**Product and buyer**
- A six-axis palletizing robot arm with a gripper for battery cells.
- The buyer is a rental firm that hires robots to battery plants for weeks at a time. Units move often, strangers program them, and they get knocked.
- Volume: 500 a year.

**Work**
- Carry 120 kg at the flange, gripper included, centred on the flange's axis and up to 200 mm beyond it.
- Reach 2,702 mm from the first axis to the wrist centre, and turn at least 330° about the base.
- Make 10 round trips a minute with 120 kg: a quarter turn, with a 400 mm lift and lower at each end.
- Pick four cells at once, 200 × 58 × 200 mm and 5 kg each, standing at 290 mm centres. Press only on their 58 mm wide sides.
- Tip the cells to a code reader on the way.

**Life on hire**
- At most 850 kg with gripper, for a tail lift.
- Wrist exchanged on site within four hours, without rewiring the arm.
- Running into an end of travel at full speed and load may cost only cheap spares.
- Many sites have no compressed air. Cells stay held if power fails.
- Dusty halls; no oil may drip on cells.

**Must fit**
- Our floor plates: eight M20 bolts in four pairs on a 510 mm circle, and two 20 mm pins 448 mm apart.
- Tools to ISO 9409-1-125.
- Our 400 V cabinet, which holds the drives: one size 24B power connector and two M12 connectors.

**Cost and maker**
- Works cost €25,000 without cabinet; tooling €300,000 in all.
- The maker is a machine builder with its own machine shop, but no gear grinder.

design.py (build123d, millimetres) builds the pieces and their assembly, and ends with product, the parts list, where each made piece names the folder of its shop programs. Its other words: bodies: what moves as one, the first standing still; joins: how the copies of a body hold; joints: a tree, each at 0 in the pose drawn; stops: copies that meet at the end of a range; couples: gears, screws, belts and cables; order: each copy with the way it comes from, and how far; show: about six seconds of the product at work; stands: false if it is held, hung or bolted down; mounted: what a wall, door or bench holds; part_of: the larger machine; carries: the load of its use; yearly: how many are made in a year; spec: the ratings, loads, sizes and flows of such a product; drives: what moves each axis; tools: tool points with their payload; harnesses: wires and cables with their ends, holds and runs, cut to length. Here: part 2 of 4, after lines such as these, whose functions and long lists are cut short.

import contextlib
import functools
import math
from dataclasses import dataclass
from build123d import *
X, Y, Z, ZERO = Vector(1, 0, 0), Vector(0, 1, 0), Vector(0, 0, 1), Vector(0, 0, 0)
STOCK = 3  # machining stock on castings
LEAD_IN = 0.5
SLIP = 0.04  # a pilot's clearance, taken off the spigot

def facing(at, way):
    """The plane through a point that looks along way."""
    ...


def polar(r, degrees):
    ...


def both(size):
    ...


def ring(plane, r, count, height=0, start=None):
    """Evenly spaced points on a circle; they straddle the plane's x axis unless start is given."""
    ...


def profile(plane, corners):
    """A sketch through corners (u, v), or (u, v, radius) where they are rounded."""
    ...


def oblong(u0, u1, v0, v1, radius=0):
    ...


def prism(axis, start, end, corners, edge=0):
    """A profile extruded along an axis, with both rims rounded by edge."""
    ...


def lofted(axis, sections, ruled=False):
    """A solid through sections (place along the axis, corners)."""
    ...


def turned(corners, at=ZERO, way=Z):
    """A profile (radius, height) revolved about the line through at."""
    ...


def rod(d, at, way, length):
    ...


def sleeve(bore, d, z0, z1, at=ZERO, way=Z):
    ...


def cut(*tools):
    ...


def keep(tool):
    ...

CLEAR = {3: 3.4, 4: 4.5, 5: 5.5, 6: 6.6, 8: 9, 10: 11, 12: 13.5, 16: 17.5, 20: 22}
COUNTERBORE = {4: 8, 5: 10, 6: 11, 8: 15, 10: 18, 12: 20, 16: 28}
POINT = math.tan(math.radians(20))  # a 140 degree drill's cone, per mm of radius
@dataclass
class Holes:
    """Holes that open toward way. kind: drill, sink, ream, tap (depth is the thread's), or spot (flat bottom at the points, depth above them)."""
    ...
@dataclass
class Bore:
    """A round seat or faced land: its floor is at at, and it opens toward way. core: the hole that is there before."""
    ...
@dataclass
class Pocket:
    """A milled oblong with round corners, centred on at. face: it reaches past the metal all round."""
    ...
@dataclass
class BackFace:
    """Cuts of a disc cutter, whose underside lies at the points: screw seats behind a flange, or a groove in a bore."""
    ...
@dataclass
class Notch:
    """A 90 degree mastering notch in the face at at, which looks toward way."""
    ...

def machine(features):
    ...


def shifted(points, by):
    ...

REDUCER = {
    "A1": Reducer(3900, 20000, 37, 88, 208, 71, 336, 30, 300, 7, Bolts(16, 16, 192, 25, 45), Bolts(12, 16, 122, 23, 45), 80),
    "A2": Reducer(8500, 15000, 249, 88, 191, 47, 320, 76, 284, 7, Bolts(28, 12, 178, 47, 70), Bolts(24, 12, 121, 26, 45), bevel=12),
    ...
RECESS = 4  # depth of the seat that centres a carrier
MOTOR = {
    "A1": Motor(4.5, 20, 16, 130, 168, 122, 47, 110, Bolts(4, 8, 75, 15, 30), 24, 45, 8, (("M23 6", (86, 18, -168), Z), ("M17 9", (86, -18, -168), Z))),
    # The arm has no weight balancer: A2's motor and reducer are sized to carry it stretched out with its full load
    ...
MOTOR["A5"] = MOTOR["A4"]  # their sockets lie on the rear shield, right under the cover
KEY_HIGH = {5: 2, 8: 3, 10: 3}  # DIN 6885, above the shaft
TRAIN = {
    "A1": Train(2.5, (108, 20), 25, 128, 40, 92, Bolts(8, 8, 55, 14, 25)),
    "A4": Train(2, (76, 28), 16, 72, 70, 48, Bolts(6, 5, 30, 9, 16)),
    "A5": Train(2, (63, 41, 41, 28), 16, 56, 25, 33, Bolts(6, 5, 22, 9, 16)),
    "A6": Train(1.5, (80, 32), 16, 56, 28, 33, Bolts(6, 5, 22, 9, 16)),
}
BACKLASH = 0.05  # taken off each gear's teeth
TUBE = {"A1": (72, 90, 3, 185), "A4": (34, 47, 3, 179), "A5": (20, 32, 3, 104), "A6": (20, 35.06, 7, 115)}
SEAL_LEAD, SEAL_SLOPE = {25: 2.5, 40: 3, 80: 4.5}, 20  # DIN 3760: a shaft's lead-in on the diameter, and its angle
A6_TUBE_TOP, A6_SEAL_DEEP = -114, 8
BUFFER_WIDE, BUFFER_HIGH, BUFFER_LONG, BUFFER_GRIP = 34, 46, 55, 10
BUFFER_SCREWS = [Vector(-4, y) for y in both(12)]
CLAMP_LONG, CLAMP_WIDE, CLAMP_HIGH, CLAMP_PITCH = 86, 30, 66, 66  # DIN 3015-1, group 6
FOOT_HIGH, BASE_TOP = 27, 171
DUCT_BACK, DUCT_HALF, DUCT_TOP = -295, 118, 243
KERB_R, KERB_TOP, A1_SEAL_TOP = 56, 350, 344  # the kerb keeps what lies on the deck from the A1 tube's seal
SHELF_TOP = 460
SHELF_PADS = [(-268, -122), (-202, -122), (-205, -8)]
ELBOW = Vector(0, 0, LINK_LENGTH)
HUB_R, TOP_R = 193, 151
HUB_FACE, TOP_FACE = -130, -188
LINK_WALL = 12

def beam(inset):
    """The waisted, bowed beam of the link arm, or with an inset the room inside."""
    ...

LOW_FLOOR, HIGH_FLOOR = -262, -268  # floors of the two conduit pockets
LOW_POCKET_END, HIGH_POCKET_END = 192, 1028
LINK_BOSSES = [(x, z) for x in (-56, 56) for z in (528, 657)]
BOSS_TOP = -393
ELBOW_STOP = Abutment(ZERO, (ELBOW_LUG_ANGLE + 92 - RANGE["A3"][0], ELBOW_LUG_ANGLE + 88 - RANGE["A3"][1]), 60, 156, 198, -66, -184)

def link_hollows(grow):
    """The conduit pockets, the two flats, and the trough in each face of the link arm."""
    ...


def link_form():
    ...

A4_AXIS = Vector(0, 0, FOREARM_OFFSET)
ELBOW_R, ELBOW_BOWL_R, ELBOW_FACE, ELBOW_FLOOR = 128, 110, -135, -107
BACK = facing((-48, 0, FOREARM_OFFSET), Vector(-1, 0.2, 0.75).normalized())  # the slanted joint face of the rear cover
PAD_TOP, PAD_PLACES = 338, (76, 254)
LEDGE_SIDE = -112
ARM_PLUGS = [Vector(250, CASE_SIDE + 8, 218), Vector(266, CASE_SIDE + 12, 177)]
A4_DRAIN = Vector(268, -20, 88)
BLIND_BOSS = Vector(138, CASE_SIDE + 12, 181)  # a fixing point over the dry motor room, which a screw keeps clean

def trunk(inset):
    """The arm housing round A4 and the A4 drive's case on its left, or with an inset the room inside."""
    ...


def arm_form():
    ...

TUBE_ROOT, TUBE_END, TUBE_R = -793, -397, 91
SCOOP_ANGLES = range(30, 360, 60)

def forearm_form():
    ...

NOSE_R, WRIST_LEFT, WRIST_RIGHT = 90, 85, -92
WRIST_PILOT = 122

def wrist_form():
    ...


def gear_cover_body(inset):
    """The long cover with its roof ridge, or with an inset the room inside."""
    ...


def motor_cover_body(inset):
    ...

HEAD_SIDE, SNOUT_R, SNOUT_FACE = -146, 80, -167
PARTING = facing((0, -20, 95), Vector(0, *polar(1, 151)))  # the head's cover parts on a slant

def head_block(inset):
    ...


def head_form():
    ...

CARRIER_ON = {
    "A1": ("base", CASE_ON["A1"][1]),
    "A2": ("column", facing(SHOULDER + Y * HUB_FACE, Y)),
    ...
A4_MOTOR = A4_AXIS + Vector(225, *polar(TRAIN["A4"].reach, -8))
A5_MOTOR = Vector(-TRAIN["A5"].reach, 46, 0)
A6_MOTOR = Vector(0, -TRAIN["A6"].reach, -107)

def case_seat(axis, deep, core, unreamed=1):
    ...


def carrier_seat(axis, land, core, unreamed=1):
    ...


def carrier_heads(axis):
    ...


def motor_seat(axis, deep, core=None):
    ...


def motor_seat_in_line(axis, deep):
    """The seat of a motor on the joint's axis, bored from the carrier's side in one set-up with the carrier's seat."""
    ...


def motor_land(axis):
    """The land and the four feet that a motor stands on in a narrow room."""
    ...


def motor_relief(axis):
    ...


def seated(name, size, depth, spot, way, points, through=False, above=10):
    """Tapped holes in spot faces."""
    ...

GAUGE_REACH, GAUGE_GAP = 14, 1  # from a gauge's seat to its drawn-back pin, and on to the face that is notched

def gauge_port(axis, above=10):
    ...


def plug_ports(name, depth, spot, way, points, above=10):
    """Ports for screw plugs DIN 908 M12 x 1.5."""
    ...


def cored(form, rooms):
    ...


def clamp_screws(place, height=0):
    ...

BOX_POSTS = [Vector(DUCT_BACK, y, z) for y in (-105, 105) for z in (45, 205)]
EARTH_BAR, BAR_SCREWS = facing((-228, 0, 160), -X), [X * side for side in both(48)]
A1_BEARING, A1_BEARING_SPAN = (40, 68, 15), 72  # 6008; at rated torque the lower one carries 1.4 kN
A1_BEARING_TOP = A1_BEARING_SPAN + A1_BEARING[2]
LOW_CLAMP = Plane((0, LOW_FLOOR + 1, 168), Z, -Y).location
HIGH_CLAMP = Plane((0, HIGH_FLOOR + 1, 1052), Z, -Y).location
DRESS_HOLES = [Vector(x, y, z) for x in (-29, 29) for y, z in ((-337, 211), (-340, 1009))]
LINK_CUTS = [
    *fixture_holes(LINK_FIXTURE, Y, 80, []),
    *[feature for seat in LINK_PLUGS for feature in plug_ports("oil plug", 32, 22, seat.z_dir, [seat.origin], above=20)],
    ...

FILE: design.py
@functools.cache
def link_rooms():
    with BuildPart(mode=Mode.PRIVATE) as room:
        add(beam(LINK_WALL))
        cut(*link_hollows(LINK_WALL))
        cut(*[clamp * prism("z", -20, 5, oblong(-14, 14, -45, 45, 8)) for clamp in (LOW_CLAMP, HIGH_CLAMP)])
        cut(*[rod(22, (x, BOSS_TOP, z), Y, 29) for x, z in LINK_BOSSES], *[rod(15, p - Y * 5, Y, 23) for p in DRESS_HOLES])
    with BuildPart() as cable_way:  # between the two oil chambers
        add(room.part)
        keep(prism("z", 110, 1085, oblong(-200, 200, -420, -100)))
        cut(
            turned([(0, -100), (HUB_R, -100), (HUB_R, -176), (174, -196), (174, -420), (0, -420)], ZERO, Y),
            turned([(0, -100), (TOP_R, -100), (TOP_R, -222), (135, -238), (135, -420), (0, -420)], ELBOW, Y),
        )
    chambers = []
    for centre, face, unit, dome in (
        (ZERO, HUB_FACE, REDUCER["A2"], [(150, -218), (55, LOW_FLOOR + LINK_WALL)]),
        (ELBOW, TOP_FACE, REDUCER["A3"], [(118, -252), (100, HIGH_FLOOR + LINK_WALL)]),
    ):
        r, rear = unit.pilot / 2, face - unit.pilot_long + unit.bevel - 4
        chambers.append(turned([(0, face + 35), (r - STOCK, face + 35), (r - STOCK, face - 14), (r + 2, face - 16), (r + 2, rear), *dome, (0, dome[-1][1])], centre, Y))
    mouths = [prism("z", end - 60 * way, end + 30 * way, oblong(-20, 20, floor - 52, floor - 6, 12)) for end, floor, way in ((LOW_POCKET_END, LOW_FLOOR, 1), (HIGH_POCKET_END, HIGH_FLOOR, -1))]
    return [cable_way.part, *chambers, *mouths]


@functools.cache
def link_casting():
    return cored(link_form(), link_rooms())


def make_link_arm():
    with BuildPart() as part:
        add(link_casting())
        machine(LINK_CUTS)
    return part.part


# ---------------------------------------------------------------- Arm housing and its rear cover
def on_back(y, z):
    """The point of the slanted rear face that lies at y, z."""
    n = BACK.z_dir
    return Vector(BACK.origin.X - (n.Y * y + n.Z * (z - BACK.origin.Z)) / n.X, y, z)


ARM_CLAMP = Plane((108, LEDGE_SIDE, 228), X, -Y).location
GUARD_SCREWS = [Vector(222, LEDGE_SIDE, z) for z in (212, 244)]
BACK_SCREWS = [on_back(y, z) for y, z in ((-87, 170), (-87, 235), (-40, 290), (40, 290), (82, 258), (168, 205), (169, 152))]
ARM_ENTRY = facing((171, LEDGE_SIDE, 228), -Y)  # way in for the wrist's cables
ENTRY_WINDOW, ENTRY_SCREWS = (50, 44, 18), [Y * side for side in both(32)]
ARM_TIE, A4_TIE, ELBOW_CLIP = Vector(223, -38, 220), Vector(223, -20, 168), Vector(228, -96, 91)
A4_WHEEL_FLOOR = 242
ARM_CUTS = [
    *carrier_seat("A3", 260, 89),
    Bore("room for the A3 case screws", 2 * ELBOW_R + 8, 12, -Y, Y * (ELBOW_FACE + 11), spigot=2 * (ELBOW_R - STOCK)),
    Pocket("top of the abutment", 200, 104, 12, STOCK + 1, -Y, Vector(45, ELBOW_STOP.top, 154)),
    *ELBOW_STOP.holes(),
    *gauge_port("A3", 38),
    Pocket("ledge", 220, 94, 12, STOCK + 1, -Y, Vector(197, LEDGE_SIDE, 228)),
    Holes("clamp, guard and ledge screws", "tap", 6, 13, -Y, clamp_screws(ARM_CLAMP) + GUARD_SCREWS + [Vector(x, LEDGE_SIDE, 261) for x in (245, 290)]),
    Holes("cable entry screws", "tap", 5, 10, -Y, [ARM_ENTRY.from_local_coords(p) for p in ENTRY_SCREWS]),
    *seated("A3 cable clip", 6, 12, 16, -Y, [ELBOW_CLIP]),
    Bore("A3 motor face", 166, STOCK + 1, Y, Y * ELBOW_FLOOR, 89),
    Holes("carrier screw seats", "spot", 21, 7, Y, carrier_heads("A3")),
    *motor_seat_in_line("A3", 25),
    *plug_ports("oil plugs", 28, 30, Y, ARM_PLUGS),
    Holes("A4 drain plug", "tap", 12, 34, -Z, [A4_DRAIN], True, fine=1.5),
    *seated("fixing point", 10, 15, 30, Y, [BLIND_BOSS]),
    *case_seat("A4", 50, 154),
    Bore("A4 wheel floor", 159, STOCK + 1, X, A4_AXIS + X * A4_WHEEL_FLOOR, 44),
    Pocket("rear face", 400, 400, 20, STOCK + 1, BACK.z_dir, on_back(38, 200), face=True),
    Holes("rear cover screws", "tap", 5, 9, BACK.z_dir, BACK_SCREWS),
    *motor_land("A4"),
    *motor_seat("A4", 20),
    Bore("A4 tube seal", 52, 8, -X, A4_AXIS + X * 230, 44, fit=True),
    *seated("tie posts", 6, 11, 14, -X, [ARM_TIE, A4_TIE]),
    *[Pocket("load pad", 44, 112, 12, STOCK + 1, Z, Vector(x, 0, PAD_TOP)) for x in PAD_PLACES],
    Holes("load screws", "tap", 10, 18, Z, [Vector(x, y, PAD_TOP) for x in PAD_PLACES for y in (-32, 32)]),
]


@functools.cache
def arm_rooms():
    with BuildPart() as motor_room:
        add(trunk(9))
        split(bisect_by=Plane.YZ.offset(A4_MOTOR.X - STOCK), keep=Keep.BOTTOM)
        split(bisect_by=BACK.offset(-14), keep=Keep.BOTTOM)
        cut(*[rod(16, p, Y, 22) for p in clamp_screws(ARM_CLAMP)], rod(24, BLIND_BOSS, -Y, 26))
    return [
        motor_room.part, prism("x", -170, 60, [(-78, 126, 20), (161, 126, 20), (161, 245, 20), (66, 245, 20), (40, 268, 30), (-78, 268, 52)]),
        turned([(0, A4_WHEEL_FLOOR + STOCK), (84, A4_WHEEL_FLOOR + STOCK, 3), (84, 281), (77, 283), (77, 360), (0, 360)], A4_AXIS, X), rod(44, A4_AXIS + X * 215, X, 35),
        prism("x", 243, 282, oblong(40, 164, 132, 240, 16), 5), rod(64, A4_MOTOR - X * 10, X, 35), motor_relief("A4"),
        turned([(0, ELBOW_FLOOR + STOCK), (ELBOW_BOWL_R, ELBOW_FLOOR + STOCK, 3), (ELBOW_BOWL_R + 2, 200), (0, 200)], ZERO, Y), rod(89, Y * -170, Y, 80),
        ARM_ENTRY.location * prism("z", -32, 18, centred(*ENTRY_WINDOW)),
    ]


@functools.cache
def arm_casting():
    return cored(arm_form(), arm_rooms())


def make_arm_housing():
    with BuildPart() as part:
        add(arm_casting())
        machine(ARM_CUTS)
    return part.part


# ---------------------------------------------------------------- Forearm
WRIST_CIRCLE = 77
WRIST_SCREWS = [Vector(TUBE_END, *polar(WRIST_CIRCLE, turn + side * 9)) for turn in SCOOP_ANGLES for side in (-1, 1)]
WRIST_GRIP = 18
WRIST_DOWEL = Vector(TUBE_END, -WRIST_CIRCLE, 0)
FOREARM_CUTS = [
    Bore("front face", 186, STOCK + 1, X, X * TUBE_END, 116),
    Bore("wrist seat", WRIST_PILOT, 12, X, X * (TUBE_END - 12), 116, fit=True),
    BackFace("wrist screw seats", 80, 10, X, [Vector(TUBE_END - WRIST_GRIP - 10, *polar(105.5, turn)) for turn in SCOOP_ANGLES]),
    Holes("wrist screws", "drill", CLEAR[8], WRIST_GRIP + 1, X, WRIST_SCREWS, True),
    Holes("carrier screw seats", "spot", 28, 4, X, carrier_heads("A4")),
    Holes("wrist dowel", "ream", 8, 9, X, [WRIST_DOWEL]),
    *carrier_seat("A4", 240, 36),
    *gauge_port("A4"),
]


def forearm_rooms():
    return [turned([(0, TUBE_ROOT - 30), (18, TUBE_ROOT - 30), (18, TUBE_ROOT + 25), (88, TUBE_ROOT + 25, 14), (84, -560, 40), (58, -515, 20), (58, TUBE_END + 30), (0, TUBE_END + 30)], ZERO, X)]


@functools.cache
def forearm_casting():
    return cored(forearm_form(), forearm_rooms())


def make_forearm():
    with BuildPart() as part:
        add(forearm_casting())
        machine(FOREARM_CUTS)
    return part.part


# ---------------------------------------------------------------- Wrist body and its covers
IDLER_SEATS = [Vector(-x, 58, 0) for x in TRAIN["A5"].centres[1:-1]]
WHEEL_ROOM, IDLER_ROOM, PINION_ROOM = 136, 90, 74
LID_THICK, LID_R, LID_HALF, LID_BACK, LID_CORNER = 6, 73, 52, -306, 50
LID_EAR, LID_EARS = 7, [polar(77, turn) for turn in range(-120, 121, 60)]
LID_TAIL = [(A5_MOTOR.X + x, z) for x, z in (polar(44, turn) for turn in range(90, 271, 45))]
LID_SCREWS = [(x, z) for x in (-74, -145, -216) for z in both(44)] + LID_TAIL + LID_EARS
GASKET = 1
LID_REBATE = LID_THICK + 0.8 * GASKET  # the lid comes down on the idlers' support rings, with its gasket squeezed by a fifth
GEAR_COVER_SCREWS = [Vector(x, WRIST_LEFT, side * z) for x, z in ((68, 48), (-42, 84), (-170, 87), (-290, 67)) for side in (-1, 1)]
MOTOR_COVER_SCREWS = [Vector(x, WRIST_RIGHT, z) for x in (-298, -216) for z in (-67, 67)]
WRIST_TIE, FOREARM_TIE = Vector(-80, WRIST_LEFT, 66), Vector(TUBE_END - 6, 0, -50)
# A5 drains from under its pinion with the forearm raised; the plug on the nose vents it, and shows the level with A4 at 180 degrees
WRIST_PLUG, WRIST_DRAIN = facing(Vector(0, 68, 88).rotate(Axis.Y, 110), Z.rotate(Axis.Y, 110)), facing((-270, 68, -88), -Z)
WRIST_WAY = Vector(-240, 40, 70)
WRIST_CUTS = [
    Pocket("gear cover face", 520, 220, 20, STOCK + 1, Y, Vector(-155, WRIST_LEFT, 0), face=True),
    Bore("lid rebate", 2 * LID_R, LID_REBATE, Y, Y * (WRIST_LEFT - LID_REBATE), WHEEL_ROOM - 2 * STOCK),
    Pocket("lid rebate", -LID_BACK, 2 * LID_HALF, LID_CORNER, LID_REBATE, Y, Vector(LID_BACK / 2, WRIST_LEFT - LID_REBATE, 0)),
    *[Bore("lid ear", 2 * LID_EAR, LID_REBATE, Y, Vector(x, WRIST_LEFT - LID_REBATE, z)) for x, z in LID_EARS],
    Bore("wheel room", WHEEL_ROOM, 26, Y, Y * 53, WHEEL_ROOM - 2 * STOCK),
    *[Bore("idler room", IDLER_ROOM, 21, Y, seat) for seat in IDLER_SEATS],
    Holes("idler pins", "ream", 12, 16, Y, IDLER_SEATS),
    Holes("lid screws", "tap", 5, 12, Y, [Vector(x, WRIST_LEFT - LID_REBATE, z) for x, z in LID_SCREWS]),
    Holes("gear cover screws", "tap", 5, 12, Y, GEAR_COVER_SCREWS),
    Holes("tie mount", "tap", 6, 12, Y, [WRIST_TIE]),
    Pocket("motor cover face", 240, 200, 20, STOCK + 1, -Y, Vector(-265, WRIST_RIGHT, 0), face=True),
    Holes("motor cover screws", "tap", 5, 11, -Y, MOTOR_COVER_SCREWS),
    *seated("dress pack holes", 5, 8, 14, -Y, [Vector(-197, WRIST_RIGHT + 6, z) for z in both(84)]),
    *case_seat("A5", 18, WHEEL_ROOM - 2 * STOCK),
    *motor_land("A5"),
    *motor_seat("A5", 11),
    Bore("spigot face", WRIST_PILOT + 10, STOCK + 1, -X, X * (TUBE_END - 6), 80),
    Bore("rear face", 190, 7, -X, X * TUBE_END, spigot=WRIST_PILOT - 0.1),
    Holes("forearm screws", "tap", 8, 19, -X, WRIST_SCREWS),
    Holes("tie post", "tap", 6, 12, -X, [FOREARM_TIE]),
    Holes("forearm dowel", "ream", 8, 9, -X, [WRIST_DOWEL]),
    *plug_ports("A5 oil plug", 21, 20, WRIST_PLUG.z_dir, [WRIST_PLUG.origin]),
    Holes("A5 drain plug spot face", "spot", 20, 10, -Z, [WRIST_DRAIN.origin]),
    Holes("A5 drain plug", "tap", 12, 13, -Z, [WRIST_DRAIN.origin], fine=1.5),
    Holes("A5 drain", "drill", 8, 58, -Z, [WRIST_DRAIN.origin], True),
]


def wrist_rooms():
    return [
        rod(80, X * (TUBE_END - 40), X, 80), lofted("x", [(-370, oblong(-56, 52, -58, 58, 50)), (-322, oblong(-74, 42, -82, 82, 24))], True),
        prism("y", -76, A5_MOTOR.Y - STOCK, oblong(-330, -194, -84, 84, 16), 3), prism("y", -120, -70, oblong(-318, -193, -61, 61, 14)),
        lofted("x", [(-204, oblong(-70, 35, -76, 76, 20)), (-150, oblong(-30, 35, -36, 36, 20))], True), motor_relief("A5"),
        rod(WHEEL_ROOM - 2 * STOCK, Y * 20, Y, 80), rod(64, A5_MOTOR - Y * 10, Y, 30), rod(22, WRIST_WAY, Y, 60),
        *[rod(IDLER_ROOM - 2 * STOCK, seat + Y * STOCK, Y, 39) for seat in IDLER_SEATS], rod(PINION_ROOM, A5_MOTOR + Y * 11, Y, 43),
    ]


@functools.cache
def wrist_casting():
    return cored(wrist_form(), wrist_rooms())


def make_wrist_body():
    with BuildPart() as part:
        add(wrist_casting())
        machine(WRIST_CUTS)
    return part.part


def cover_cuts(screws, way, grip, size, seat):
    return [Holes("counterbores", "spot", seat, 110, way, shifted(screws, way * grip)), Holes("screws", "drill", CLEAR[size], grip + 1, -way, screws, True)]


COVER_WALL, GEAR_COVER_GRIP, MOTOR_COVER_GRIP, HEAD_COVER_GRIP = 5, 30, 11, 29
NOSE_SCREW = Vector(NOSE_R - 1, 108, 0)  # closes the hole through which the wrist is tested for leaks
GEAR_COVER_CUTS = [
    Pocket("joint face", 420, 210, 20, STOCK + 1, -Y, Vector(-111, WRIST_LEFT, 0), face=True),
    *cover_cuts(GEAR_COVER_SCREWS, Y, GEAR_COVER_GRIP, 5, 15),
    Holes("test hole", "tap", 6, 7, X, [NOSE_SCREW], True),
]
MOTOR_COVER_CUTS = [Pocket("joint face", 160, 180, 20, STOCK + 1, Y, Vector(-257, WRIST_RIGHT, 0), face=True), *cover_cuts(MOTOR_COVER_SCREWS, -Y, MOTOR_COVER_GRIP, 5, 10)]

def cover_room(body, screws, way):
    with BuildPart() as part:
        add(body(COVER_WALL))
        cut(*[turned([(0, -12), (9, -12), (14, 80), (0, 80)], p, way) for p in screws])
    return part.part


def gear_cover_casting():
    return cored(gear_cover_body(0), [cover_room(gear_cover_body, GEAR_COVER_SCREWS, Y)])


def motor_cover_casting():
    return cored(motor_cover_body(0), [cover_room(motor_cover_body, MOTOR_COVER_SCREWS, -Y)])


def make_gear_cover():
    with BuildPart() as part:
        add(gear_cover_casting())
        machine(GEAR_COVER_CUTS)
    return part.part


def make_motor_cover():
    with BuildPart() as part:
        add(motor_cover_casting())
        machine(MOTOR_COVER_CUTS)
    return part.part


# ---------------------------------------------------------------- Tilting head and its cover
HEAD_SCREWS = [PARTING.from_local_coords((side * x, -down)) for x, down in ((76.5, 49), (73.5, 140), (68, 188)) for side in (-1, 1)]
HEAD_WALL = -20
TIE_CIRCLE, HEAD_TIE_TURN = 61, -20  # both ties lie outside the carrier's screws, and beside the A6 motor
HEAD_TIE, SNOUT_TIE = Vector(TIE_CIRCLE, HEAD_WALL, 0).rotate(Axis.Y, HEAD_TIE_TURN), Vector(-TIE_CIRCLE, HEAD_WALL, 0)
# A6 is served with its axis level: the plugs beside the pinion and the one on the snout lie at opposite ends of its oil room
HEAD_PLUGS = [facing((side * 51, -98, -132), X * side) for side in (1, -1)]
SNOUT_PLUG = facing((*polar(SNOUT_R - 4, 125), -132), X.rotate(Axis.Z, 125))
TIP_SCREWS, TIP_GRIP = [Vector(x, HEAD_SIDE + 4, -114) for x in both(55)], 9  # they hold down the cover's thin lower end
A6_WHEEL_ROOF = -121
HEAD_CUTS = [
    *carrier_seat("A5", 186, 26),
    Pocket("cover face", 200, 290, 20, STOCK + 1, PARTING.z_dir, PARTING.from_local_coords((0, -130)), face=True),
    Holes("cover screws", "tap", 6, 13, PARTING.z_dir, HEAD_SCREWS),
    *case_seat("A6", 26, 122),
    Bore("A6 wheel room", 127, 21, -Z, Z * A6_WHEEL_ROOF, 28),
    Bore("A6 tube seat", 35, A6_TUBE_TOP - A6_WHEEL_ROOF, -Z, Z * A6_TUBE_TOP, 28, fit=True),
    Holes("carrier screw seats", "spot", 17, 6, -Y, carrier_heads("A5")),
    *gauge_port("A5", 35),
    Holes("tie mounts", "tap", 6, 11, -Y, [HEAD_TIE, SNOUT_TIE]),
    *seated("cover tip screws", 4, 9, 6, -Y, shifted(TIP_SCREWS, Y * TIP_GRIP)),
    *seated("dress pack hole", 6, 10, 12, Z, [Vector(0, -9, 89)]),
    Pocket("A6 motor face", 82, 82, 10, STOCK + 1, Z, A6_MOTOR),
    *motor_seat("A6", 15),
    *[feature for seat in HEAD_PLUGS for feature in plug_ports("A6 oil plug", 30, 20, seat.z_dir, [seat.origin], above=45)],
    *plug_ports("A6 snout plug", 15, 20, SNOUT_PLUG.z_dir, [SNOUT_PLUG.origin]),
]
HEAD_COVER_CUTS = [
    Pocket("joint face", 200, 290, 20, STOCK + 1, -PARTING.z_dir, PARTING.from_local_coords((0, -130)), face=True),
    *cover_cuts(HEAD_SCREWS, PARTING.z_dir, HEAD_COVER_GRIP, 6, 16),
    Holes("tip screw seats", "spot", 10, 5, -Y, TIP_SCREWS),
    Holes("tip screws", "drill", CLEAR[4], TIP_GRIP, -Y, TIP_SCREWS, True),
]


@functools.cache
def head_motor_room():
    with BuildPart() as part:
        add(head_block(7))
        keep(prism("x", -100, 100, oblong(-160, HEAD_WALL, A6_MOTOR.Z + STOCK, 120)))
        cut(*[rod(22, p - PARTING.z_dir * 22, PARTING.z_dir, 160) for p in HEAD_SCREWS])
    return part.part


def head_rooms():
    return [
        head_motor_room(), turned([(0, -195), (61, -195), (61, A6_WHEEL_ROOF - STOCK, 3), (14, A6_WHEEL_ROOF - STOCK), (14, -105), (0, -105)]),
        turned([(0, -35), (31, -35, 3), (31, -14), (27, -14), (27, 10), (0, 10)], A6_MOTOR),
        rod(26, Y * 25, -Y, 55), prism("x", -13, 13, [(12, -111), (12, -99), (-8, -99, 6), (-22, -80), (-36, -80), (-36, -104), (-20, -111)], 3),
    ]


def head_body():
    return head_form().split(PARTING.offset(STOCK), Keep.BOTTOM)


@functools.cache
def head_casting():
    return cored(head_body(), head_rooms())


def head_cover_body():
    finished = head_form().split(PARTING).bounding_box()
    return head_form().split(PARTING.offset(-STOCK)) & prism("x", -100, 100, oblong(-200, finished.max.Y, finished.min.Z, 200))


def head_cover_casting():
    return cored(head_cover_body(), [head_motor_room()])


def make_head():
    with BuildPart() as part:
        add(head_casting())
        machine(HEAD_CUTS)
    return part.part


def make_head_cover():
    with BuildPart() as part:
        add(head_cover_casting())
        machine(HEAD_COVER_CUTS)
    return part.part


# ---------------------------------------------------------------- Gears, shafts and cable tubes, all
def tooth_ring(module, teeth, start, end):
    """The body of a 20 degree involute gear, with a tooth on +x."""
    pitch, pressure = module * teeth / 2, math.radians(20)
    base, tip, root = pitch * math.cos(pressure), pitch + module, pitch - 1.25 * module

    def half_tooth(r):
        roll = math.acos(min(1, base / r))
        return math.degrees((math.pi * module / 2 - BACKLASH) / (2 * pitch) + math.tan(pressure) - pressure - math.tan(roll) + roll)

    radii = [root + (tip - root) * k / 6 for k in range(7)]
    rising, falling = ([Vector(*polar(r, side * half_tooth(r))) for r in radii] for side in (-1, 1))
    tooth = [
        Edge.make_spline(rising),
        Edge.make_three_point_arc(rising[-1], (tip, 0), falling[-1]),
        Edge.make_spline(falling[::-1]),
        Edge.make_three_point_arc(falling[0], polar(root, 180 / teeth), rising[0].rotate(Axis.Z, 360 / teeth)),
    ]
    outline = Wire([edge.rotate(Axis.Z, k * 360 / teeth) for k in range(teeth) for edge in tooth])
    return Solid.extrude(Face(outline).translate(Z * start), Z * (end - start))


def keyway(motor, start, end, room=0.3):
    """DIN 6885 keyway in a hub, or with no room the key itself."""
    half = motor.key / 2 + room / 20
    return prism("z", start, end, oblong(0, motor.shaft / 2 + KEY_HIGH[motor.key] + room, -half, half))


def wheel_section(axis):
    train = TRAIN[axis]
    bore, recess, tip = train.spigot / 2, train.bolts.radius + train.bolts.size + 1, train.module * (train.teeth[0] + 2) / 2
    return [(bore + LEAD_IN, 0), (tip, 0), (tip, train.wide), (recess, train.wide), (recess, train.bolts.grip), (bore, train.bolts.grip), (bore, LEAD_IN)]


def wheel_screws(axis):
    bolts = TRAIN[axis].bolts
    return Holes("hub screws", "drill", CLEAR[bolts.size], bolts.grip, Z, ring(Plane.XY, bolts.radius, bolts.count, bolts.grip), True)


def wheel(axis):
    train = TRAIN[axis]
    with BuildPart() as part:
        add(tooth_ring(train.module, train.teeth[0], 0, train.wide))
        section = wheel_section(axis)
        cut(turned([(0, 0), (0, train.wide), *section[3:], section[0]]))
        machine([wheel_screws(axis)])
    return part.part


def make_a1_wheel():
    return wheel("A1")


def make_a4_wheel():
    return wheel("A4")


def make_a5_wheel():
    return wheel("A5")


def make_a6_wheel():
    return wheel("A6")


PINION_FOOT, PINION_SEAT, PINION_TOP = 6, 21, 31  # from the motor's flange
PINION_BORE = [(12, PINION_TOP), (12, PINION_SEAT), (8, PINION_SEAT), (8, PINION_FOOT + LEAD_IN), (8 + LEAD_IN, PINION_FOOT)]


def pinion(axis):
    with BuildPart() as part:
        add(tooth_ring(TRAIN[axis].module, TRAIN[axis].teeth[-1], PINION_FOOT, PINION_TOP))
        cut(turned([(0, PINION_FOOT), (0, PINION_TOP), *PINION_BORE]), keyway(MOTOR[axis], PINION_FOOT, PINION_TOP))
    return part.part


def make_wrist_pinion():
    return pinion("A4")


def make_a6_pinion():
    return pinion("A6")


# The idlers' heights are measured from their seats in the wrist body; each runs on a bearing 6204.
IDLER_FOOT, IDLER_BEARING, IDLER_TOP, PIN_TOP = 2, 5, 19, 23.5
IDLER_SEAT = 46.98  # 47 N6, for an outer ring that turns
IDLER_BORE = [(24, IDLER_TOP), (IDLER_SEAT / 2, IDLER_TOP - LEAD_IN), (IDLER_SEAT / 2, IDLER_BEARING), (21, IDLER_BEARING), (21, IDLER_FOOT)]
PIN_SHANK = 12.04  # press fit
IDLER_PIN = [(0, -15), (5, -15), (PIN_SHANK / 2, -14), (PIN_SHANK / 2, 0), (13, 0), (13, IDLER_BEARING), (10, IDLER_BEARING), (10, PIN_TOP - LEAD_IN), (10 - LEAD_IN, PIN_TOP), (0, PIN_TOP)]


def make_idler():
    with BuildPart() as part:
        add(tooth_ring(TRAIN["A5"].module, TRAIN["A5"].teeth[1], IDLER_FOOT, IDLER_TOP))
        cut(turned([(0, IDLER_FOOT), (0, IDLER_TOP), *IDLER_BORE]))
    return part.part


def make_idler_pin():
    return turned(IDLER_PIN)


# The A1 input shaft's heights are measured from the shoulder of its lower bearing.
SHAFT_TEETH, SHAFT_TOP, SOCKET_FLOOR = (-57, -29), 105, 65
JOURNAL = 40.02  # m5
SHAFT_OUTSIDE = [(27.5, SHAFT_TEETH[0]), (27.5, SHAFT_TEETH[1]), (21.5, SHAFT_TEETH[1]), (21.5, -14), (23.5, -14), (23.5, 0), (JOURNAL / 2, 0), (JOURNAL / 2, SHAFT_TOP - 3), (19, SHAFT_TOP)]
SHAFT_SOCKET = [(13, SHAFT_TOP), (12, SHAFT_TOP - 1), (12, SOCKET_FLOOR), (11, SOCKET_FLOOR), (11, SOCKET_FLOOR - 1), (0, SOCKET_FLOOR - 1 - 11 * POINT)]
SHAFT_GROOVE = (37.5, A1_BEARING_TOP, A1_BEARING_TOP + 2)  # DIN 471: diameter, from, to
SOCKET_RELIEF = (32, SOCKET_FLOOR + 1, SOCKET_FLOOR + 4)
BEARING_SPACER = (40.2, 47, A1_BEARING_SPAN - A1_BEARING[2])  # bore, outside, length


def make_input_shaft():
    with BuildPart() as part:
        add(turned([(0, SHAFT_TEETH[1]), *SHAFT_OUTSIDE[2:], *SHAFT_SOCKET]))
        add(tooth_ring(TRAIN["A1"].module, TRAIN["A1"].teeth[1], *SHAFT_TEETH))
        cut(sleeve(SHAFT_GROOVE[0], 50, *SHAFT_GROOVE[1:]), sleeve(0, *SOCKET_RELIEF))
        cut(keyway(MOTOR["A1"], SOCKET_RELIEF[2], SHAFT_TOP))
    return part.part


def make_bearing_spacer():
    return sleeve(*BEARING_SPACER[:2], 0, BEARING_SPACER[2])


def tube_section(axis):
    """A cable tube, from its flange down to the end that runs in the seal."""
    r, (bore, flange, thick, length) = REDUCER[axis].tube / 2, TUBE[axis]
    lead = SEAL_LEAD[2 * r] / 2
    return [
        (bore / 2 + LEAD_IN, -length), (r - lead, -length), (r, lead / math.tan(math.radians(SEAL_SLOPE)) - length), (r, -thick),
        (flange / 2, -thick), (flange / 2, -LEAD_IN), (flange / 2 - LEAD_IN, 0), (bore / 2 + 1, 0), (bore / 2, -1), (bore / 2, LEAD_IN - length),
    ]


def tube_mouth(axis):
    """The link that a cable tube is fast in, and the plane of its free end."""
    link, plane = CARRIER_ON[axis]
    return link, facing(plane.offset(REDUCER[axis].face - TUBE[axis][3]).origin, -plane.z_dir)


def make_a1_cable_tube():
    return turned(tube_section("A1"))


def make_a4_cable_tube():
    return turned(tube_section("A4"))


def make_a5_cable_tube():
    return turned(tube_section("A5"))


def make_a6_cable_tube():
    return turned(tube_section("A6"))


# The harnesses turn in these bushes, and A1's roofs its seal: bore, flange, its thickness, the spigot's length and its interference
BUSH = {"A1": (64, 2 * KERB_R + 4, 8, 16, 0.2), "A4": (29, 44, 5, 10, 0.1)}


def bush_section(axis):
    bore, flange, thick, long, press = BUSH[axis]
    r = (TUBE[axis][0] + press) / 2
    return [
        (bore / 2 + 1, -long), (r - LEAD_IN, -long), (r, 2 - long), (r, 0), (flange / 2, 0), (flange / 2, thick - 1), (flange / 2 - 1, thick),
        (bore / 2, thick, thick), (bore / 2, 1 - long),
    ]


def make_a1_tube_cap():
    return turned(bush_section("A1"))


def make_a4_tube_bush():
    return turned(bush_section("A4"))


# The wrist harness lies still in the A5 tube, and crosses the joint in a coil round a drum on the tube's end, so its cables bend and don't twist.
# Heights are measured from the tube's end.
REEL_R, REEL_RIM, REEL_WALL, REEL_FLOOR, REEL_TOP, REEL_HUB, REEL_FOOT = 38, 63, 3, 6, 33, 25, -13
REEL_WAY, REEL_WAY_OFF, REEL_WAY_TURN = 15, 20, 14  # the slanted hole that leads the harness out to its tie
REEL_TURN = 30  # the tie's angle on the head
COIL_R, COIL_BUNDLE = 46, 9
REEL_TIE = Vector(59, 0, REEL_TOP - REEL_WALL - COIL_BUNDLE / 2)
REEL_INSERT = (7, 8)  # heat-set inserts for the M6 set screws: diameter and length
REEL_SCREWS = [facing(way * (REEL_HUB - 0.5) + Z * -7, way) for way in (-X, -Y)]


def make_cable_drum():
    seat, bore, inside, under = (REDUCER["A5"].tube + 0.2) / 2, TUBE["A5"][0] / 2 - 1, REEL_R - REEL_WALL, REEL_TOP - REEL_WALL
    with BuildPart() as part:
        add(turned([
            (seat, REEL_FOOT), (REEL_HUB, REEL_FOOT), (REEL_HUB, 2, 2), (inside, 2, 2), (inside, REEL_FOOT), (REEL_R, REEL_FOOT, 1), (REEL_R, under),
            (REEL_RIM, under, 1), (REEL_RIM, REEL_TOP, 1), (inside, REEL_TOP, 1), (inside, REEL_FLOOR, 2), (bore, REEL_FLOOR, 5.5), (bore, 0), (seat, 0),
        ]))
        cut(Rot(0, 0, REEL_WAY_TURN) * rod(REEL_WAY, (0, REEL_WAY_OFF, REEL_TIE.Z - 2), X, REEL_R + 4))
        cut(prism("z", under, REEL_TOP, oblong(REEL_TIE.X - 8, REEL_TIE.X - 5, -3, 3)))  # slot for the tie
        for mouth in REEL_SCREWS:
            p, way = mouth.origin, mouth.z_dir
            cut(rod(REEL_INSERT[0], p + way, -way, REEL_INSERT[1] + 2), rod(CLEAR[6], p, -way, 14))
            cut(rod(8, p + way * 5, way, REEL_R - REEL_HUB))  # way for the insert and the key
    return part.part


LID_PLAY = 0.3
LID_CUTS = [
    Holes("screws", "drill", CLEAR[5], LID_THICK, -Z, [Vector(x, y, -LID_THICK) for x, y in LID_SCREWS], True),
    *[Bore("idler pin seat", 20.1, 3, -Z, Vector(seat.X, 0, 3 - LID_THICK)) for seat in IDLER_SEATS],
    Bore("tube seal", 35, LID_THICK, -Z, ZERO, fit=True),
]


def lid_outline():
    with BuildSketch() as sketch:
        Circle(LID_R - LID_PLAY)
        with Locations((LID_BACK / 2, 0)):
            RectangleRounded(-LID_BACK - 2 * LID_PLAY, 2 * (LID_HALF - LID_PLAY), LID_CORNER)
        with Locations(LID_EARS):
            Circle(LID_EAR - LID_PLAY)
    return sketch.sketch


def gasket_outline():
    with BuildSketch() as sketch:
        add(lid_outline())
        for x, d in zip(TRAIN["A5"].centres, (WHEEL_ROOM, IDLER_ROOM, IDLER_ROOM, PINION_ROOM)):
            with Locations((-x, 0)):
                Circle(d / 2, mode=Mode.SUBTRACT)
        Rectangle(TRAIN["A5"].reach, 68, align=(Align.MAX, Align.CENTER), mode=Mode.SUBTRACT)
        with Locations(LID_SCREWS):
            Circle(CLEAR[5] / 2, mode=Mode.SUBTRACT)
    return sketch.sketch


def make_lid_gasket():
    with BuildPart() as part:
        extrude(gasket_outline(), GASKET)
    return part.part


def make_gear_lid():
    with BuildPart() as part:
        extrude(lid_outline(), -LID_THICK)
        machine(LID_CUTS)
    return part.part


# ---------------------------------------------------------------- Tool flange, ISO 9409-1-125-11-M10
FLANGE_THICK, FLANGE_CIRCLE, FLANGE_PILOT, FLANGE_BORE = 17, 62.5, 80, 27
SLIP_RING_SEAT, SLIP_RING_SCREWS = Z * 6, ring(Plane.XY, 19, 3)  # on the floor of the pilot
FLANGE_PIN, *FLANGE_THREADS = ring(Plane.XY, FLANGE_CIRCLE, 12, start=0)
CARRIER_R = REDUCER["A6"].carrier / 2
FLANGE_SECTION = [
    (FLANGE_PILOT / 2 + LEAD_IN, 0), (79, 0), (80, 1), (80, FLANGE_THICK - 1), (79, FLANGE_THICK),
    (CARRIER_R + LEAD_IN, FLANGE_THICK), (CARRIER_R, FLANGE_THICK - LEAD_IN), (CARRIER_R, FLANGE_THICK - RECESS), (FLANGE_BORE / 2, FLANGE_THICK - RECESS),
    (FLANGE_BORE / 2, SLIP_RING_SEAT.Z + LEAD_IN), (FLANGE_BORE / 2 + LEAD_IN, SLIP_RING_SEAT.Z), (FLANGE_PILOT / 2, SLIP_RING_SEAT.Z), (FLANGE_PILOT / 2, LEAD_IN),
]
FLANGE_CUTS = [
    Holes("counterbores", "spot", COUNTERBORE[6], REDUCER["A6"].carrier_bolts.grip, -Z, carrier_heads("A6")),
    Holes("tool threads", "tap", 10, FLANGE_THICK, -Z, FLANGE_THREADS, True),
    Holes("locating hole", "ream", 10, 10, -Z, [FLANGE_PIN]),
    Holes("slip ring screws", "tap", 3, FLANGE_THICK - RECESS - SLIP_RING_SEAT.Z, -Z, shifted(SLIP_RING_SCREWS, SLIP_RING_SEAT), True),
    *carrier_seat("A6", 0, 0)[2:],
    Notch("A6 notch", FLANGE_THICK + 1, Z, -X, Vector(-FLANGE_SECTION[2][0], 0, FLANGE_THICK / 2)),
]


def make_tool_flange():
    with BuildPart() as part:
        add(turned(FLANGE_SECTION))
        machine(FLANGE_CUTS)
    return part.part


# ---------------------------------------------------------------- Plates and sheet metal
@dataclass
class Plate:
    """A laser-cut plate that lies on z = 0: outline and windows as corners, and its drilled holes."""
    thick: float
    outline: list
    holes: list
    windows: tuple = ()


def plate(sizes):
    with BuildPart() as part:
        extrude(profile(Plane.XY, sizes.outline), sizes.thick, dir=Z)
        for window in sizes.windows:
            extrude(profile(Plane.XY, window), sizes.thick, dir=Z, mode=Mode.SUBTRACT)
        machine(sizes.holes)
    return part.part


def centred(length, width, radius=0):
    return oblong(-length / 2, length / 2, -width / 2, width / 2, radius)


def mirrored(half):
    return half + [(-c[0], *c[1:]) for c in half[::-1]]


def grid(xs, ys, z):
    return [Vector(x, y, z) for x in xs for y in ys]


def passing(name, size, thick, xs, ys):
    """Clearance holes through a piece that lies on z = 0."""
    return Holes(name, "drill", CLEAR[size], thick, Z, grid(xs, ys, thick), True)


def in_back(y, z):
    return tuple(BACK.to_local_coords(on_back(y, z)))[:2]


REAR_COVER = Plate(
    5,
    [(*in_back(y, z), r) for y, z, r in ((-100, 113, 16), (174, 116, 20), (179, 160, 40), (170, 254, 20), (98, 254, 6), (98, 310, 48), (-101, 310, 62))],
    [Holes("screws", "drill", CLEAR[5], 5, Z, [BACK.to_local_coords(p) + Z * 5 for p in BACK_SCREWS], True)],
)


def make_rear_cover():
    return plate(REAR_COVER)


# Both electrical boxes are welded tight at every seam, and close on a gasket of closed-cell EPDM foam whose squeeze their posts set.
SHEET = 2  # the inside bend radius is one thickness
FOAM, FOAM_SHUT, GASKET_WIDE, BRIM = 3, 2, 8, 2
SEAL_WASHER = 1


def channel(span, run, depth):
    """A sheet folded to a U, with its floor's outside on z = 0."""
    t, half = SHEET, span / 2
    return prism("y", *both(run / 2), [(-half, depth), (-half, 0, 2 * t), (half, 0, 2 * t), (half, depth), (half - t, depth), (half - t, t, t), (t - half, t, t), (t - half, depth)])


def brim(length, width, inset=0):
    """The outline of a plate or gasket that closes a box."""
    return centred(length + 2 * (BRIM - inset), width + 2 * (BRIM - inset), 3)


POST_LONG = {"connector": 120, "converter": 80, "board": 25}
BOX_WIDE, BOX_HIGH, BOX_DEEP, PANEL_THICK = 300, 232, POST_LONG["connector"] - FOAM_SHUT, 3
PANEL = facing((DUCT_BACK - SHEET - POST_LONG["connector"] - PANEL_THICK, 15, 125), X)
MOTOR_SOCKET, DATA_SOCKET, BUS_SOCKET, BOX_EARTH = Vector(40, 5), Vector(-70, 25), Vector(-70, -20), Vector(-15, -85)  # places on the panel
SOCKET_WINDOW, SOCKET_SCREWS = centred(112, 35, 2), grid(both(65), both(16), 0)  # heavy-duty connector, size 24B
PANEL_POSTS = [Vector(p.Y - PANEL.origin.Y, p.Z - PANEL.origin.Z) for p in BOX_POSTS]
CONNECTOR_PANEL = Plate(PANEL_THICK, brim(BOX_WIDE, BOX_HIGH), [
    Holes("posts and earth stud", "drill", CLEAR[6], PANEL_THICK, -Z, [*PANEL_POSTS, BOX_EARTH], True),
    Holes("motor socket", "tap", 4, PANEL_THICK, -Z, shifted(SOCKET_SCREWS, MOTOR_SOCKET), True),
    Holes("data and bus sockets", "drill", 16.5, PANEL_THICK, -Z, [DATA_SOCKET, BUS_SOCKET], True),
], ([(u + MOTOR_SOCKET.X, v + MOTOR_SOCKET.Y, radius) for u, v, radius in SOCKET_WINDOW],))
CONNECTOR_PLATE = Plate(SHEET, brim(BOX_WIDE, BOX_HIGH), [Holes("posts", "drill", CLEAR[6], SHEET, -Z, PANEL_POSTS, True)], (oblong(-90 - PANEL.origin.Y, 90 - PANEL.origin.Y, -101, 95, 12),))
BOX_FLOOR = Plate(SHEET, centred(BOX_WIDE - 2 * SHEET, BOX_DEEP), [])
PANEL_GASKET = Plate(FOAM, brim(BOX_WIDE, BOX_HIGH), [], (brim(BOX_WIDE, BOX_HIGH, GASKET_WIDE),))


def make_connector_plate():
    return plate(CONNECTOR_PLATE)


def make_connector_box():
    return channel(BOX_WIDE, BOX_DEEP, BOX_HIGH)


def make_box_floor():
    return plate(BOX_FLOOR)


def make_connector_panel():
    return plate(CONNECTOR_PANEL)


def make_panel_gasket():
    return plate(PANEL_GASKET)


CONVERTER = Vector(-235, -65, SHELF_TOP)
HOOD_SIDE, HOOD_HIGH = 140, POST_LONG["converter"] + SHEET - FOAM_SHUT
HOOD_END = Plate(SHEET, mirrored([(HOOD_SIDE / 2 - SHEET, SHEET, SHEET), (HOOD_SIDE / 2 - SHEET, HOOD_HIGH)]), [])
HOOD_GASKET = Plate(FOAM, brim(HOOD_SIDE, HOOD_SIDE), [], (brim(HOOD_SIDE, HOOD_SIDE, GASKET_WIDE),))
HOOD_POSTS, BOARD_POSTS = grid(both(59), both(59), 5), grid(both(45), both(45), 5)
HOOD_HOLES = [passing("posts", 4, SHEET, both(59), both(59))]
# The board's connectors, as it is laid out. It lies face up, and the harness plugs into a socket in the box's floor under each
ENTRIES = {"A1": (-20, 26), "A2": (-20, 0), "A3": (-20, -26), "A4": (14, 36), "A5": (14, 12), "A6": (14, -12), "data": (14, -36)}
FLOOR_SOCKETS = {name: Vector(-x, y) for name, (x, y) in ENTRIES.items()}
CONVERTER_PLATE = Plate(5, brim(HOOD_SIDE, HOOD_SIDE), [
    Holes("bracket screws", "drill", CLEAR[6], 5, Z, [Vector(x - CONVERTER.X, y - CONVERTER.Y, 5) for x, y in SHELF_PADS], True),
    Holes("hood posts", "tap", 4, 5, Z, HOOD_POSTS, True),
    Holes("board posts", "tap", 3, 5, Z, BOARD_POSTS, True),
    Holes("sockets", "tap", 16, 5, Z, shifted(FLOOR_SOCKETS.values(), Z * 5), True, fine=1.5),
])
BOARD = Plate(1.6, centred(102, 102), [Holes("posts", "drill", 3.2, 1.6, Z, grid(both(45), both(45), 1.6), True)])


def make_converter_plate():
    return plate(CONVERTER_PLATE)


def make_converter_hood():
    with BuildPart() as part:
        add(channel(HOOD_SIDE, HOOD_SIDE, HOOD_HIGH))
        machine(HOOD_HOLES)
    return part.part


def make_hood_end():
    return plate(HOOD_END)


def make_hood_gasket():
    return plate(HOOD_GASKET)


def make_converter_board():
    return plate(BOARD)


# The cable guard lies in the frame of the arm's conduit clamp, level with its cover plate.
GUARD_THICK, GUARD_WIDE, GUARD_START, GUARD_STEP, GUARD_END = 3, 68, CLAMP_WIDE / 2 + 2, 100, 126
GUARD_HOLES = [passing("foot screws", 6, GUARD_THICK, [GUARD_SCREWS[0].X - ARM_CLAMP.position.X], both(16))]


def make_cable_guard():
    t, high = GUARD_THICK, CLAMP_HIGH
    with BuildPart() as part:
        add(prism("y", *both(GUARD_WIDE / 2), [
            (GUARD_START, high), (GUARD_STEP - t, high, t), (GUARD_STEP - t, 0, 2 * t), (GUARD_END, 0),
            (GUARD_END, t), (GUARD_STEP, t, t), (GUARD_STEP, high + t, 2 * t), (GUARD_START, high + t),
        ]))
        machine(GUARD_HOLES)
    return part.part


# ---------------------------------------------------------------- Gripper: a ladder frame with four stations
RAIL_X, SCREW_PAIR = 65, 15
RUNGS, STATIONS = (-530, -100, 100, 530), (-435, -145, 145, 435)
RUNG_SCREWS = [y + side for y in RUNGS for side in both(SCREW_PAIR)]
RAIL_SIDE, RAIL_LONG, BEAM_HIGH, BEAM_LONG, RIB_WIDE, RIB_HIGH = 30, 1110, 45, 1240, 16, 15
ADAPTER_THICK, ADAPTER_SPIGOT = 20, 4
ADAPTER_OUTLINE = [(-95, -115), (-75, -135), (75, -135), (95, -115), (95, 115), (75, 135), (-75, 135), (-95, 115)]
ADAPTER_SCREWS = [p + Z * ADAPTER_THICK for p in FLANGE_THREADS if abs(p.X) < 40]
ADAPTER_TIE = Vector(*polar(44, 75))  # its mount points between two flange screws
ADAPTER_CUTS = [
    Bore("room for the slip ring", 48, ADAPTER_THICK + ADAPTER_SPIGOT + 0.5, Z, Z * -0.5),
    Holes("flange screws", "drill", CLEAR[10], ADAPTER_THICK, Z, ADAPTER_SCREWS, True),
    passing("frame screws", 8, ADAPTER_THICK, both(RAIL_X), RUNG_SCREWS[2:6]),
    Holes("locating pin", "ream", 10, 11, Z, [FLANGE_PIN + Z * ADAPTER_THICK]),
    Holes("tie post", "tap", 6, 10, -Z, [ADAPTER_TIE]),
]


def make_adapter_plate():
    with BuildPart() as part:
        extrude(profile(Plane.XY, ADAPTER_OUTLINE), ADAPTER_THICK)
        add(rod(FLANGE_PILOT - SLIP, Z * ADAPTER_THICK, Z, ADAPTER_SPIGOT))
        chamfer(part.edges().sort_by(Axis.Z)[-1], LEAD_IN)
        machine(ADAPTER_CUTS)
    return part.part


@dataclass
class Bar:
    """A sawn length of bar or extrusion, centred on y: its section (x, z), its drilled holes, and its chambers."""
    length: float
    section: list
    holes: list
    chambers: tuple = ()


def bar(sizes):
    with BuildPart() as part:
        extrude(profile(Plane.XZ, sizes.section), sizes.length / 2, both=True)
        for chamber in sizes.chambers:
            extrude(profile(Plane.XZ, chamber), sizes.length / 2, both=True, mode=Mode.SUBTRACT)
        machine(sizes.holes)
    return part.part


TOP_RAIL = Bar(RAIL_LONG, oblong(*both(RAIL_SIDE / 2), 0, RAIL_SIDE), [passing("frame screws", 8, RAIL_SIDE, [0], RUNG_SCREWS)])
RUNG = Plate(12, centred(2 * RAIL_X + RAIL_SIDE, 50, 2), [passing("frame screws", 8, 12, both(RAIL_X), both(SCREW_PAIR))])
BEAM_END_SCREWS = (11, 34)
LEAD_TIES, LEAD_WAY = (195, 325), 16  # ties of the outer stations' leads along the beam, and the holes that the leads go down
BEAM_CHAMBERS = [oblong(*xs, *zs) for xs in ((-13, -6.5), (6.5, 13)) for zs in ((2, 16.5), (28.5, 43))]  # beside the web that takes the threads
BEAM = Bar(BEAM_LONG, mirrored([(RIB_WIDE / 2, -RIB_HIGH), (RIB_WIDE / 2, 0), (15, 0, 2), (15, 18.5), (10, 18.5), (10, 26.5), (15, 26.5), (15, BEAM_HIGH, 2)]), [
    Holes("frame screws", "tap", 8, 24, Z, grid([0], RUNG_SCREWS, BEAM_HIGH)),
    Holes("distributor screws", "tap", 5, 14, -Z, grid([0], both(SCREW_PAIR), -RIB_HIGH)),
    Holes("station screws", "tap", 8, 20, -Z, grid([0], [y + side for y in STATIONS for side in both(SCREW_PAIR)], -RIB_HIGH)),
    Holes("tie posts", "tap", 6, 9, -X, grid([-RIB_WIDE / 2], [y for tie in LEAD_TIES for y in both(tie)], -RIB_HIGH / 2)),
    *[Holes("end screws", "tap", 8, 18, Y * end, [Vector(0, end * BEAM_LONG / 2, z) for z in BEAM_END_SCREWS]) for end in (-1, 1)],
], BEAM_CHAMBERS)
SADDLE_FLOOR = 13
SADDLE = Bar(50, mirrored([(17, 0), (17, 25), (RIB_WIDE / 2 + 0.2, 25), (RIB_WIDE / 2 + 0.2, SADDLE_FLOOR)]), [passing("station screws", 8, SADDLE_FLOOR, [0], both(SCREW_PAIR))])
MODULE_SCREWS = 25

CARRIER_PLATE = Plate(10, centred(190, 64, 2), [
    passing("station screws", 8, 10, both(RAIL_X), both(SCREW_PAIR)),
    passing("module screws", 6, 10, both(MODULE_SCREWS), [0]),
    Holes("cable way", "drill", LEAD_WAY, 10, Z, [Z * 10], True),
])
SPACER = Bar(64, oblong(-10, 10, 0, 10), [passing("station screws", 8, 10, [0], both(SCREW_PAIR))])
CARRIER_END = Bar(64, [(-10, 0), (30.5, 0), (30.5, -12), (40, -12), (40, 22), (30.5, 22), (30.5, 10), (-10, 10)], [*SPACER.holes, Holes("sensor threads", "tap", 8, 12, X, grid([40], both(16), 5))])
RISER = Bar(40, oblong(-35, 35, 0, 20), [passing("module screws", 6, 20, both(MODULE_SCREWS), [0]), Holes("cable way", "drill", LEAD_WAY, 20, Z, [Z * 20], True)])
SHIELD_SCREWS = 18
SHIELD = Plate(10, centred(165, 62, 3), [passing("screws", 5, 10, [0], both(SHIELD_SCREWS))], (centred(112, 22, 2),))
CELL = (200, 58, 200)
PAD_THICK, JAW_SCREWS = 3, (20, 36)
JAW_SHUT, JAW_STROKE = -1, 5  # from where a jaw grips a cell of nominal size
JAW_REACH = CELL[0] / 2 + PAD_THICK - 0.3  # the pad is squeezed
JAW_ARM = Bar(46, [(12, 10), (44, 10, 2), (44, 0), (JAW_REACH, 0), (JAW_REACH, 12), (54, 12, 4), (54, 60), (12, 60)], [
    Holes("jaw screws", "drill", CLEAR[6], 50, Z, grid(JAW_SCREWS, [0], 60), True),
    Holes("plate screws", "tap", 5, 14, X, grid([JAW_REACH], both(14), 6)),
])
JAW_PLATE = Plate(8, mirrored([(29, -94, 2), (29, -75, 2), (45, -75, 2), (45, -26, 2), (29, -26, 2), (29, 6, 2)]), [
    passing("screws", 5, 8, both(14), [0]),
    Holes("threads for format pieces", "tap", 5, 8, Z, grid(both(14), (-32, -66), 8), True),
])
JAW_PAD = oblong(-44, 44, -74, -27, 2)
END_RING, END_WINDOW = (30, 38), 52  # the end frame's ring, inside and outside, and its windows: half widths


def ring_windows(bar, end, side):
    """The windows inside and outside the end frame's ring, on one side of the cross bar."""
    inner, outer = END_RING
    return [
        mirrored([(inner, bar, 2), (inner, bar + side * (inner - 2), inner - 5)]),
        mirrored([(END_WINDOW, end, 8), (END_WINDOW, bar, 3), (outer, bar, 2), (outer, bar + side * (outer - 2), outer - 5)]),
    ]


END_FRAME = Plate(15, oblong(-80, 80, -98, 57, 3), [
    passing("beam screws", 8, 15, both(RAIL_X), BEAM_END_SCREWS),
    Holes("shelf screws", "tap", 6, 13, -Y, grid(both(RAIL_X), [-98], 7.5)),
], (*ring_windows(-18, 45, 1), *ring_windows(-30, -86, -1)))
POST_X, POST_HIGH, REST_POST_D = 35, 57, 20
SHELF = Plate(10, centred(160, 50, 3), [passing("frame screws", 6, 10, both(RAIL_X), [17.5]), passing("post screws", 8, 10, both(POST_X), [-5])])
REST_POST = [Holes("screws", "tap", 8, 15, way, [p]) for way, p in ((Z, Z * POST_HIGH), (-Z, ZERO))]
REST_FOOT = Plate(8, centred(135, 78, 3), [Holes("post screws", "sink", CLEAR[8], 8, -Z, grid(both(POST_X), [0], 0), True)])


def make_top_rail():
    return bar(TOP_RAIL)


def make_rung():
    return plate(RUNG)


def make_beam():
    return bar(BEAM)


def make_saddle():
    return bar(SADDLE)


def make_carrier_plate():
    return plate(CARRIER_PLATE)


def make_spacer():
    return bar(SPACER)


def make_carrier_end():
    return bar(CARRIER_END)


def make_riser():
    return bar(RISER)


def make_shield():
    return plate(SHIELD)


def make_jaw_arm():
    return bar(JAW_ARM)


def make_jaw_plate():
    return plate(JAW_PLATE)


def make_jaw_pad():
    return prism("z", 0, PAD_THICK, JAW_PAD)


def make_end_frame():
    return plate(END_FRAME)


def make_shelf():
    return plate(SHELF)


def make_rest_post():
    with BuildPart() as part:
        add(rod(REST_POST_D, ZERO, Z, POST_HIGH))
        machine(REST_POST)
    return part.part


def make_rest_foot():
    return plate(REST_FOOT)


# ---------------------------------------------------------------- Stop buffer
STOP_BUFFER = Bar(BUFFER_HIGH, oblong(*both(BUFFER_WIDE / 2), 0, BUFFER_LONG), [
    Holes("counterbores", "spot", COUNTERBORE[5], BUFFER_LONG - BUFFER_GRIP, Z, shifted(BUFFER_SCREWS, Z * BUFFER_GRIP)),
    Holes("screws", "drill", CLEAR[5], BUFFER_GRIP, Z, shifted(BUFFER_SCREWS, Z * BUFFER_GRIP), True),
])


def make_stop_buffer():
    return bar(STOP_BUFFER)


# ---------------------------------------------------------------- Standard parts
HEAD = {3: 5.5, 4: 7, 5: 8.5, 6: 10, 8: 13, 10: 16, 12: 18, 16: 24}
KEY = {3: 2.5, 4: 3, 5: 4, 6: 5, 8: 6, 10: 8, 12: 10, 16: 14}


def hexagon(flats, z0, z1):
    return prism("z", z0, z1, [polar(flats / math.sqrt(3), turn) for turn in range(0, 360, 60)])


def shank(size, length):
    return [(0, -length), (size / 2 - 0.5, -length), (size / 2, 0.5 - length), (size / 2, 0)]


def cap_screw(size, length):
    with BuildPart() as part:
        add(turned([*shank(size, length), (HEAD[size] / 2, 0), (HEAD[size] / 2, 0.9 * size), (0.44 * HEAD[size], size), (0, size)]))
        cut(hexagon(KEY[size], 0.45 * size, size))
    return part.part


def sunk_screw():
    with BuildPart() as part:
        add(turned([*shank(8, 20)[:3], (4, -4.96), (8.96, 0), (0, 0)]))
        cut(hexagon(5, -3.5, 0))
    return part.part


def button_screw():
    with BuildPart() as part:
        add(turned([*shank(10, 12), (8.75, 0), (8.75, 5.5, 4.8), (0, 5.5)]))
        cut(hexagon(6, 2, 5.5))
    return part.part


def set_screw(size, length):
    with BuildPart() as part:
        add(turned([*shank(size, length), (0, 0)]))
        cut(hexagon(size / 2, -length / 2, 0))
    return part.part


def anchor_bolt():
    with BuildPart() as part:
        add(hexagon(30, -FOOT_HIGH - 2, 12.5))
        keep(turned([*shank(20, 60), (14.9, 0), (17.4, 1.9), (17.4, 10.6), (14.9, 12.5), (0, 12.5)]))
    return part.part


DOWEL_LAND, DOWEL_FLANK = 0.2, 30  # a diamond pin's lands as a share of its diameter, and the slope of its flanks
DOWEL_PRESS = 0.02  # its shank is p6, for a hole reamed H7


def dowel(d):
    """Every dowel stands beside a pilot, so its free half is a diamond: the two lands clock the joint, and it gives 0.1 each way along x, the pilot's radius."""
    r, shank, land = (d - SLIP) / 2, (d + DOWEL_PRESS) / 2, DOWEL_LAND * d / 2
    with BuildPart() as part:
        add(turned([(0, d), (r, d), (r, 1.9 * d), (0.4 * d, 2 * d), (0, 2 * d)]))
        keep(prism("z", d, 2 * d, mirrored([(land, -r), (land + r * math.tan(math.radians(DOWEL_FLANK)), 0), (land, r)])))
        add(turned([(0, 0), (0.4 * d, 0), (shank, d / 10), (shank, d), (0, d)]))
    return part.part


def stud_post(size, length, stud):
    """A hexagonal spacer with a stud below and a thread above."""
    with BuildPart() as part:
        add([hexagon(HEAD[size], 0, length), turned([*shank(size, stud), (0, 0)])])
        cut(rod(size, Z * length, -Z, 2 * size))
    return part.part


def oil_plug():
    with BuildPart() as part:
        add(turned([*shank(12, 10.5), (8, 0), (8, 1.5), (8.5, 1.5), (8.5, 4), (8, 4.5), (0, 4.5)]))
        cut(hexagon(6, -2.5, 4.5))
    return part.part


def gauge():
    with BuildPart() as part:
        add([hexagon(12, 0, 4), turned([(0, -GAUGE_REACH), (0.3, -GAUGE_REACH), (1.5, 2 - GAUGE_REACH), (1.5, -7), *shank(8, 7)[1:], (5.5, 0), (5.5, 11, 1.5), (0, 11)])])
    return part.part


SIGNAL_CABLE, TOOL_CABLE = 4.6, 5.2


def grommet():
    r, neck, wall = TOOL_CABLE / 2, LEAD_WAY / 2, CARRIER_PLATE.thick
    return turned([(r, 2, 1), (neck + 2, 2, 1), (neck + 2, 0), (neck, 0), (neck, -wall), (neck + 1.5, -wall), (neck - 1, -wall - 3), (r, -wall - 3, 1)])


ENTRY_FLANGE, ENTRY_BORE, ENTRY_DEEP = 4, 14, 14


def cable_entry():
    r = ENTRY_BORE / 2
    with BuildPart() as part:
        add([prism("z", 0, ENTRY_FLANGE, centred(62, 78, 8)), prism("z", -ENTRY_DEEP, 0, centred(ENTRY_WINDOW[0] - 2 * STOCK, ENTRY_WINDOW[1] - 2 * STOCK, ENTRY_WINDOW[2] - STOCK))])
        cut(turned([(0, -ENTRY_DEEP), (r, -ENTRY_DEEP), (r, -6), (r + 8, ENTRY_FLANGE), (0, ENTRY_FLANGE)]), *[rod(CLEAR[5], p, Z, ENTRY_FLANGE) for p in ENTRY_SCREWS])
    return part.part


BAR_HIGH, BAR_WAYS, BAR_PITCH = 17, 10, 8


def earth_bar():
    with BuildPart() as part:
        add([prism("z", 6, BAR_HIGH, centred(110, 13)), *[rod(12, p, Z, 6) for p in BAR_SCREWS]])
        add([rod(6, ((k - (BAR_WAYS - 1) / 2) * BAR_PITCH, 0, 12), Y, 10) for k in range(BAR_WAYS)])
        cut(*[rod(CLEAR[5], p, Z, BAR_HIGH) for p in BAR_SCREWS])
    return part.part


# The slip ring is screwed to the tool flange from outside, and its heights are measured from there; its rubber hub slides into the A6 tube
RING_HIGH, RING_HUB, RING_FLANGE, RING_SOCKET = 45, (47, 57), 3, -13
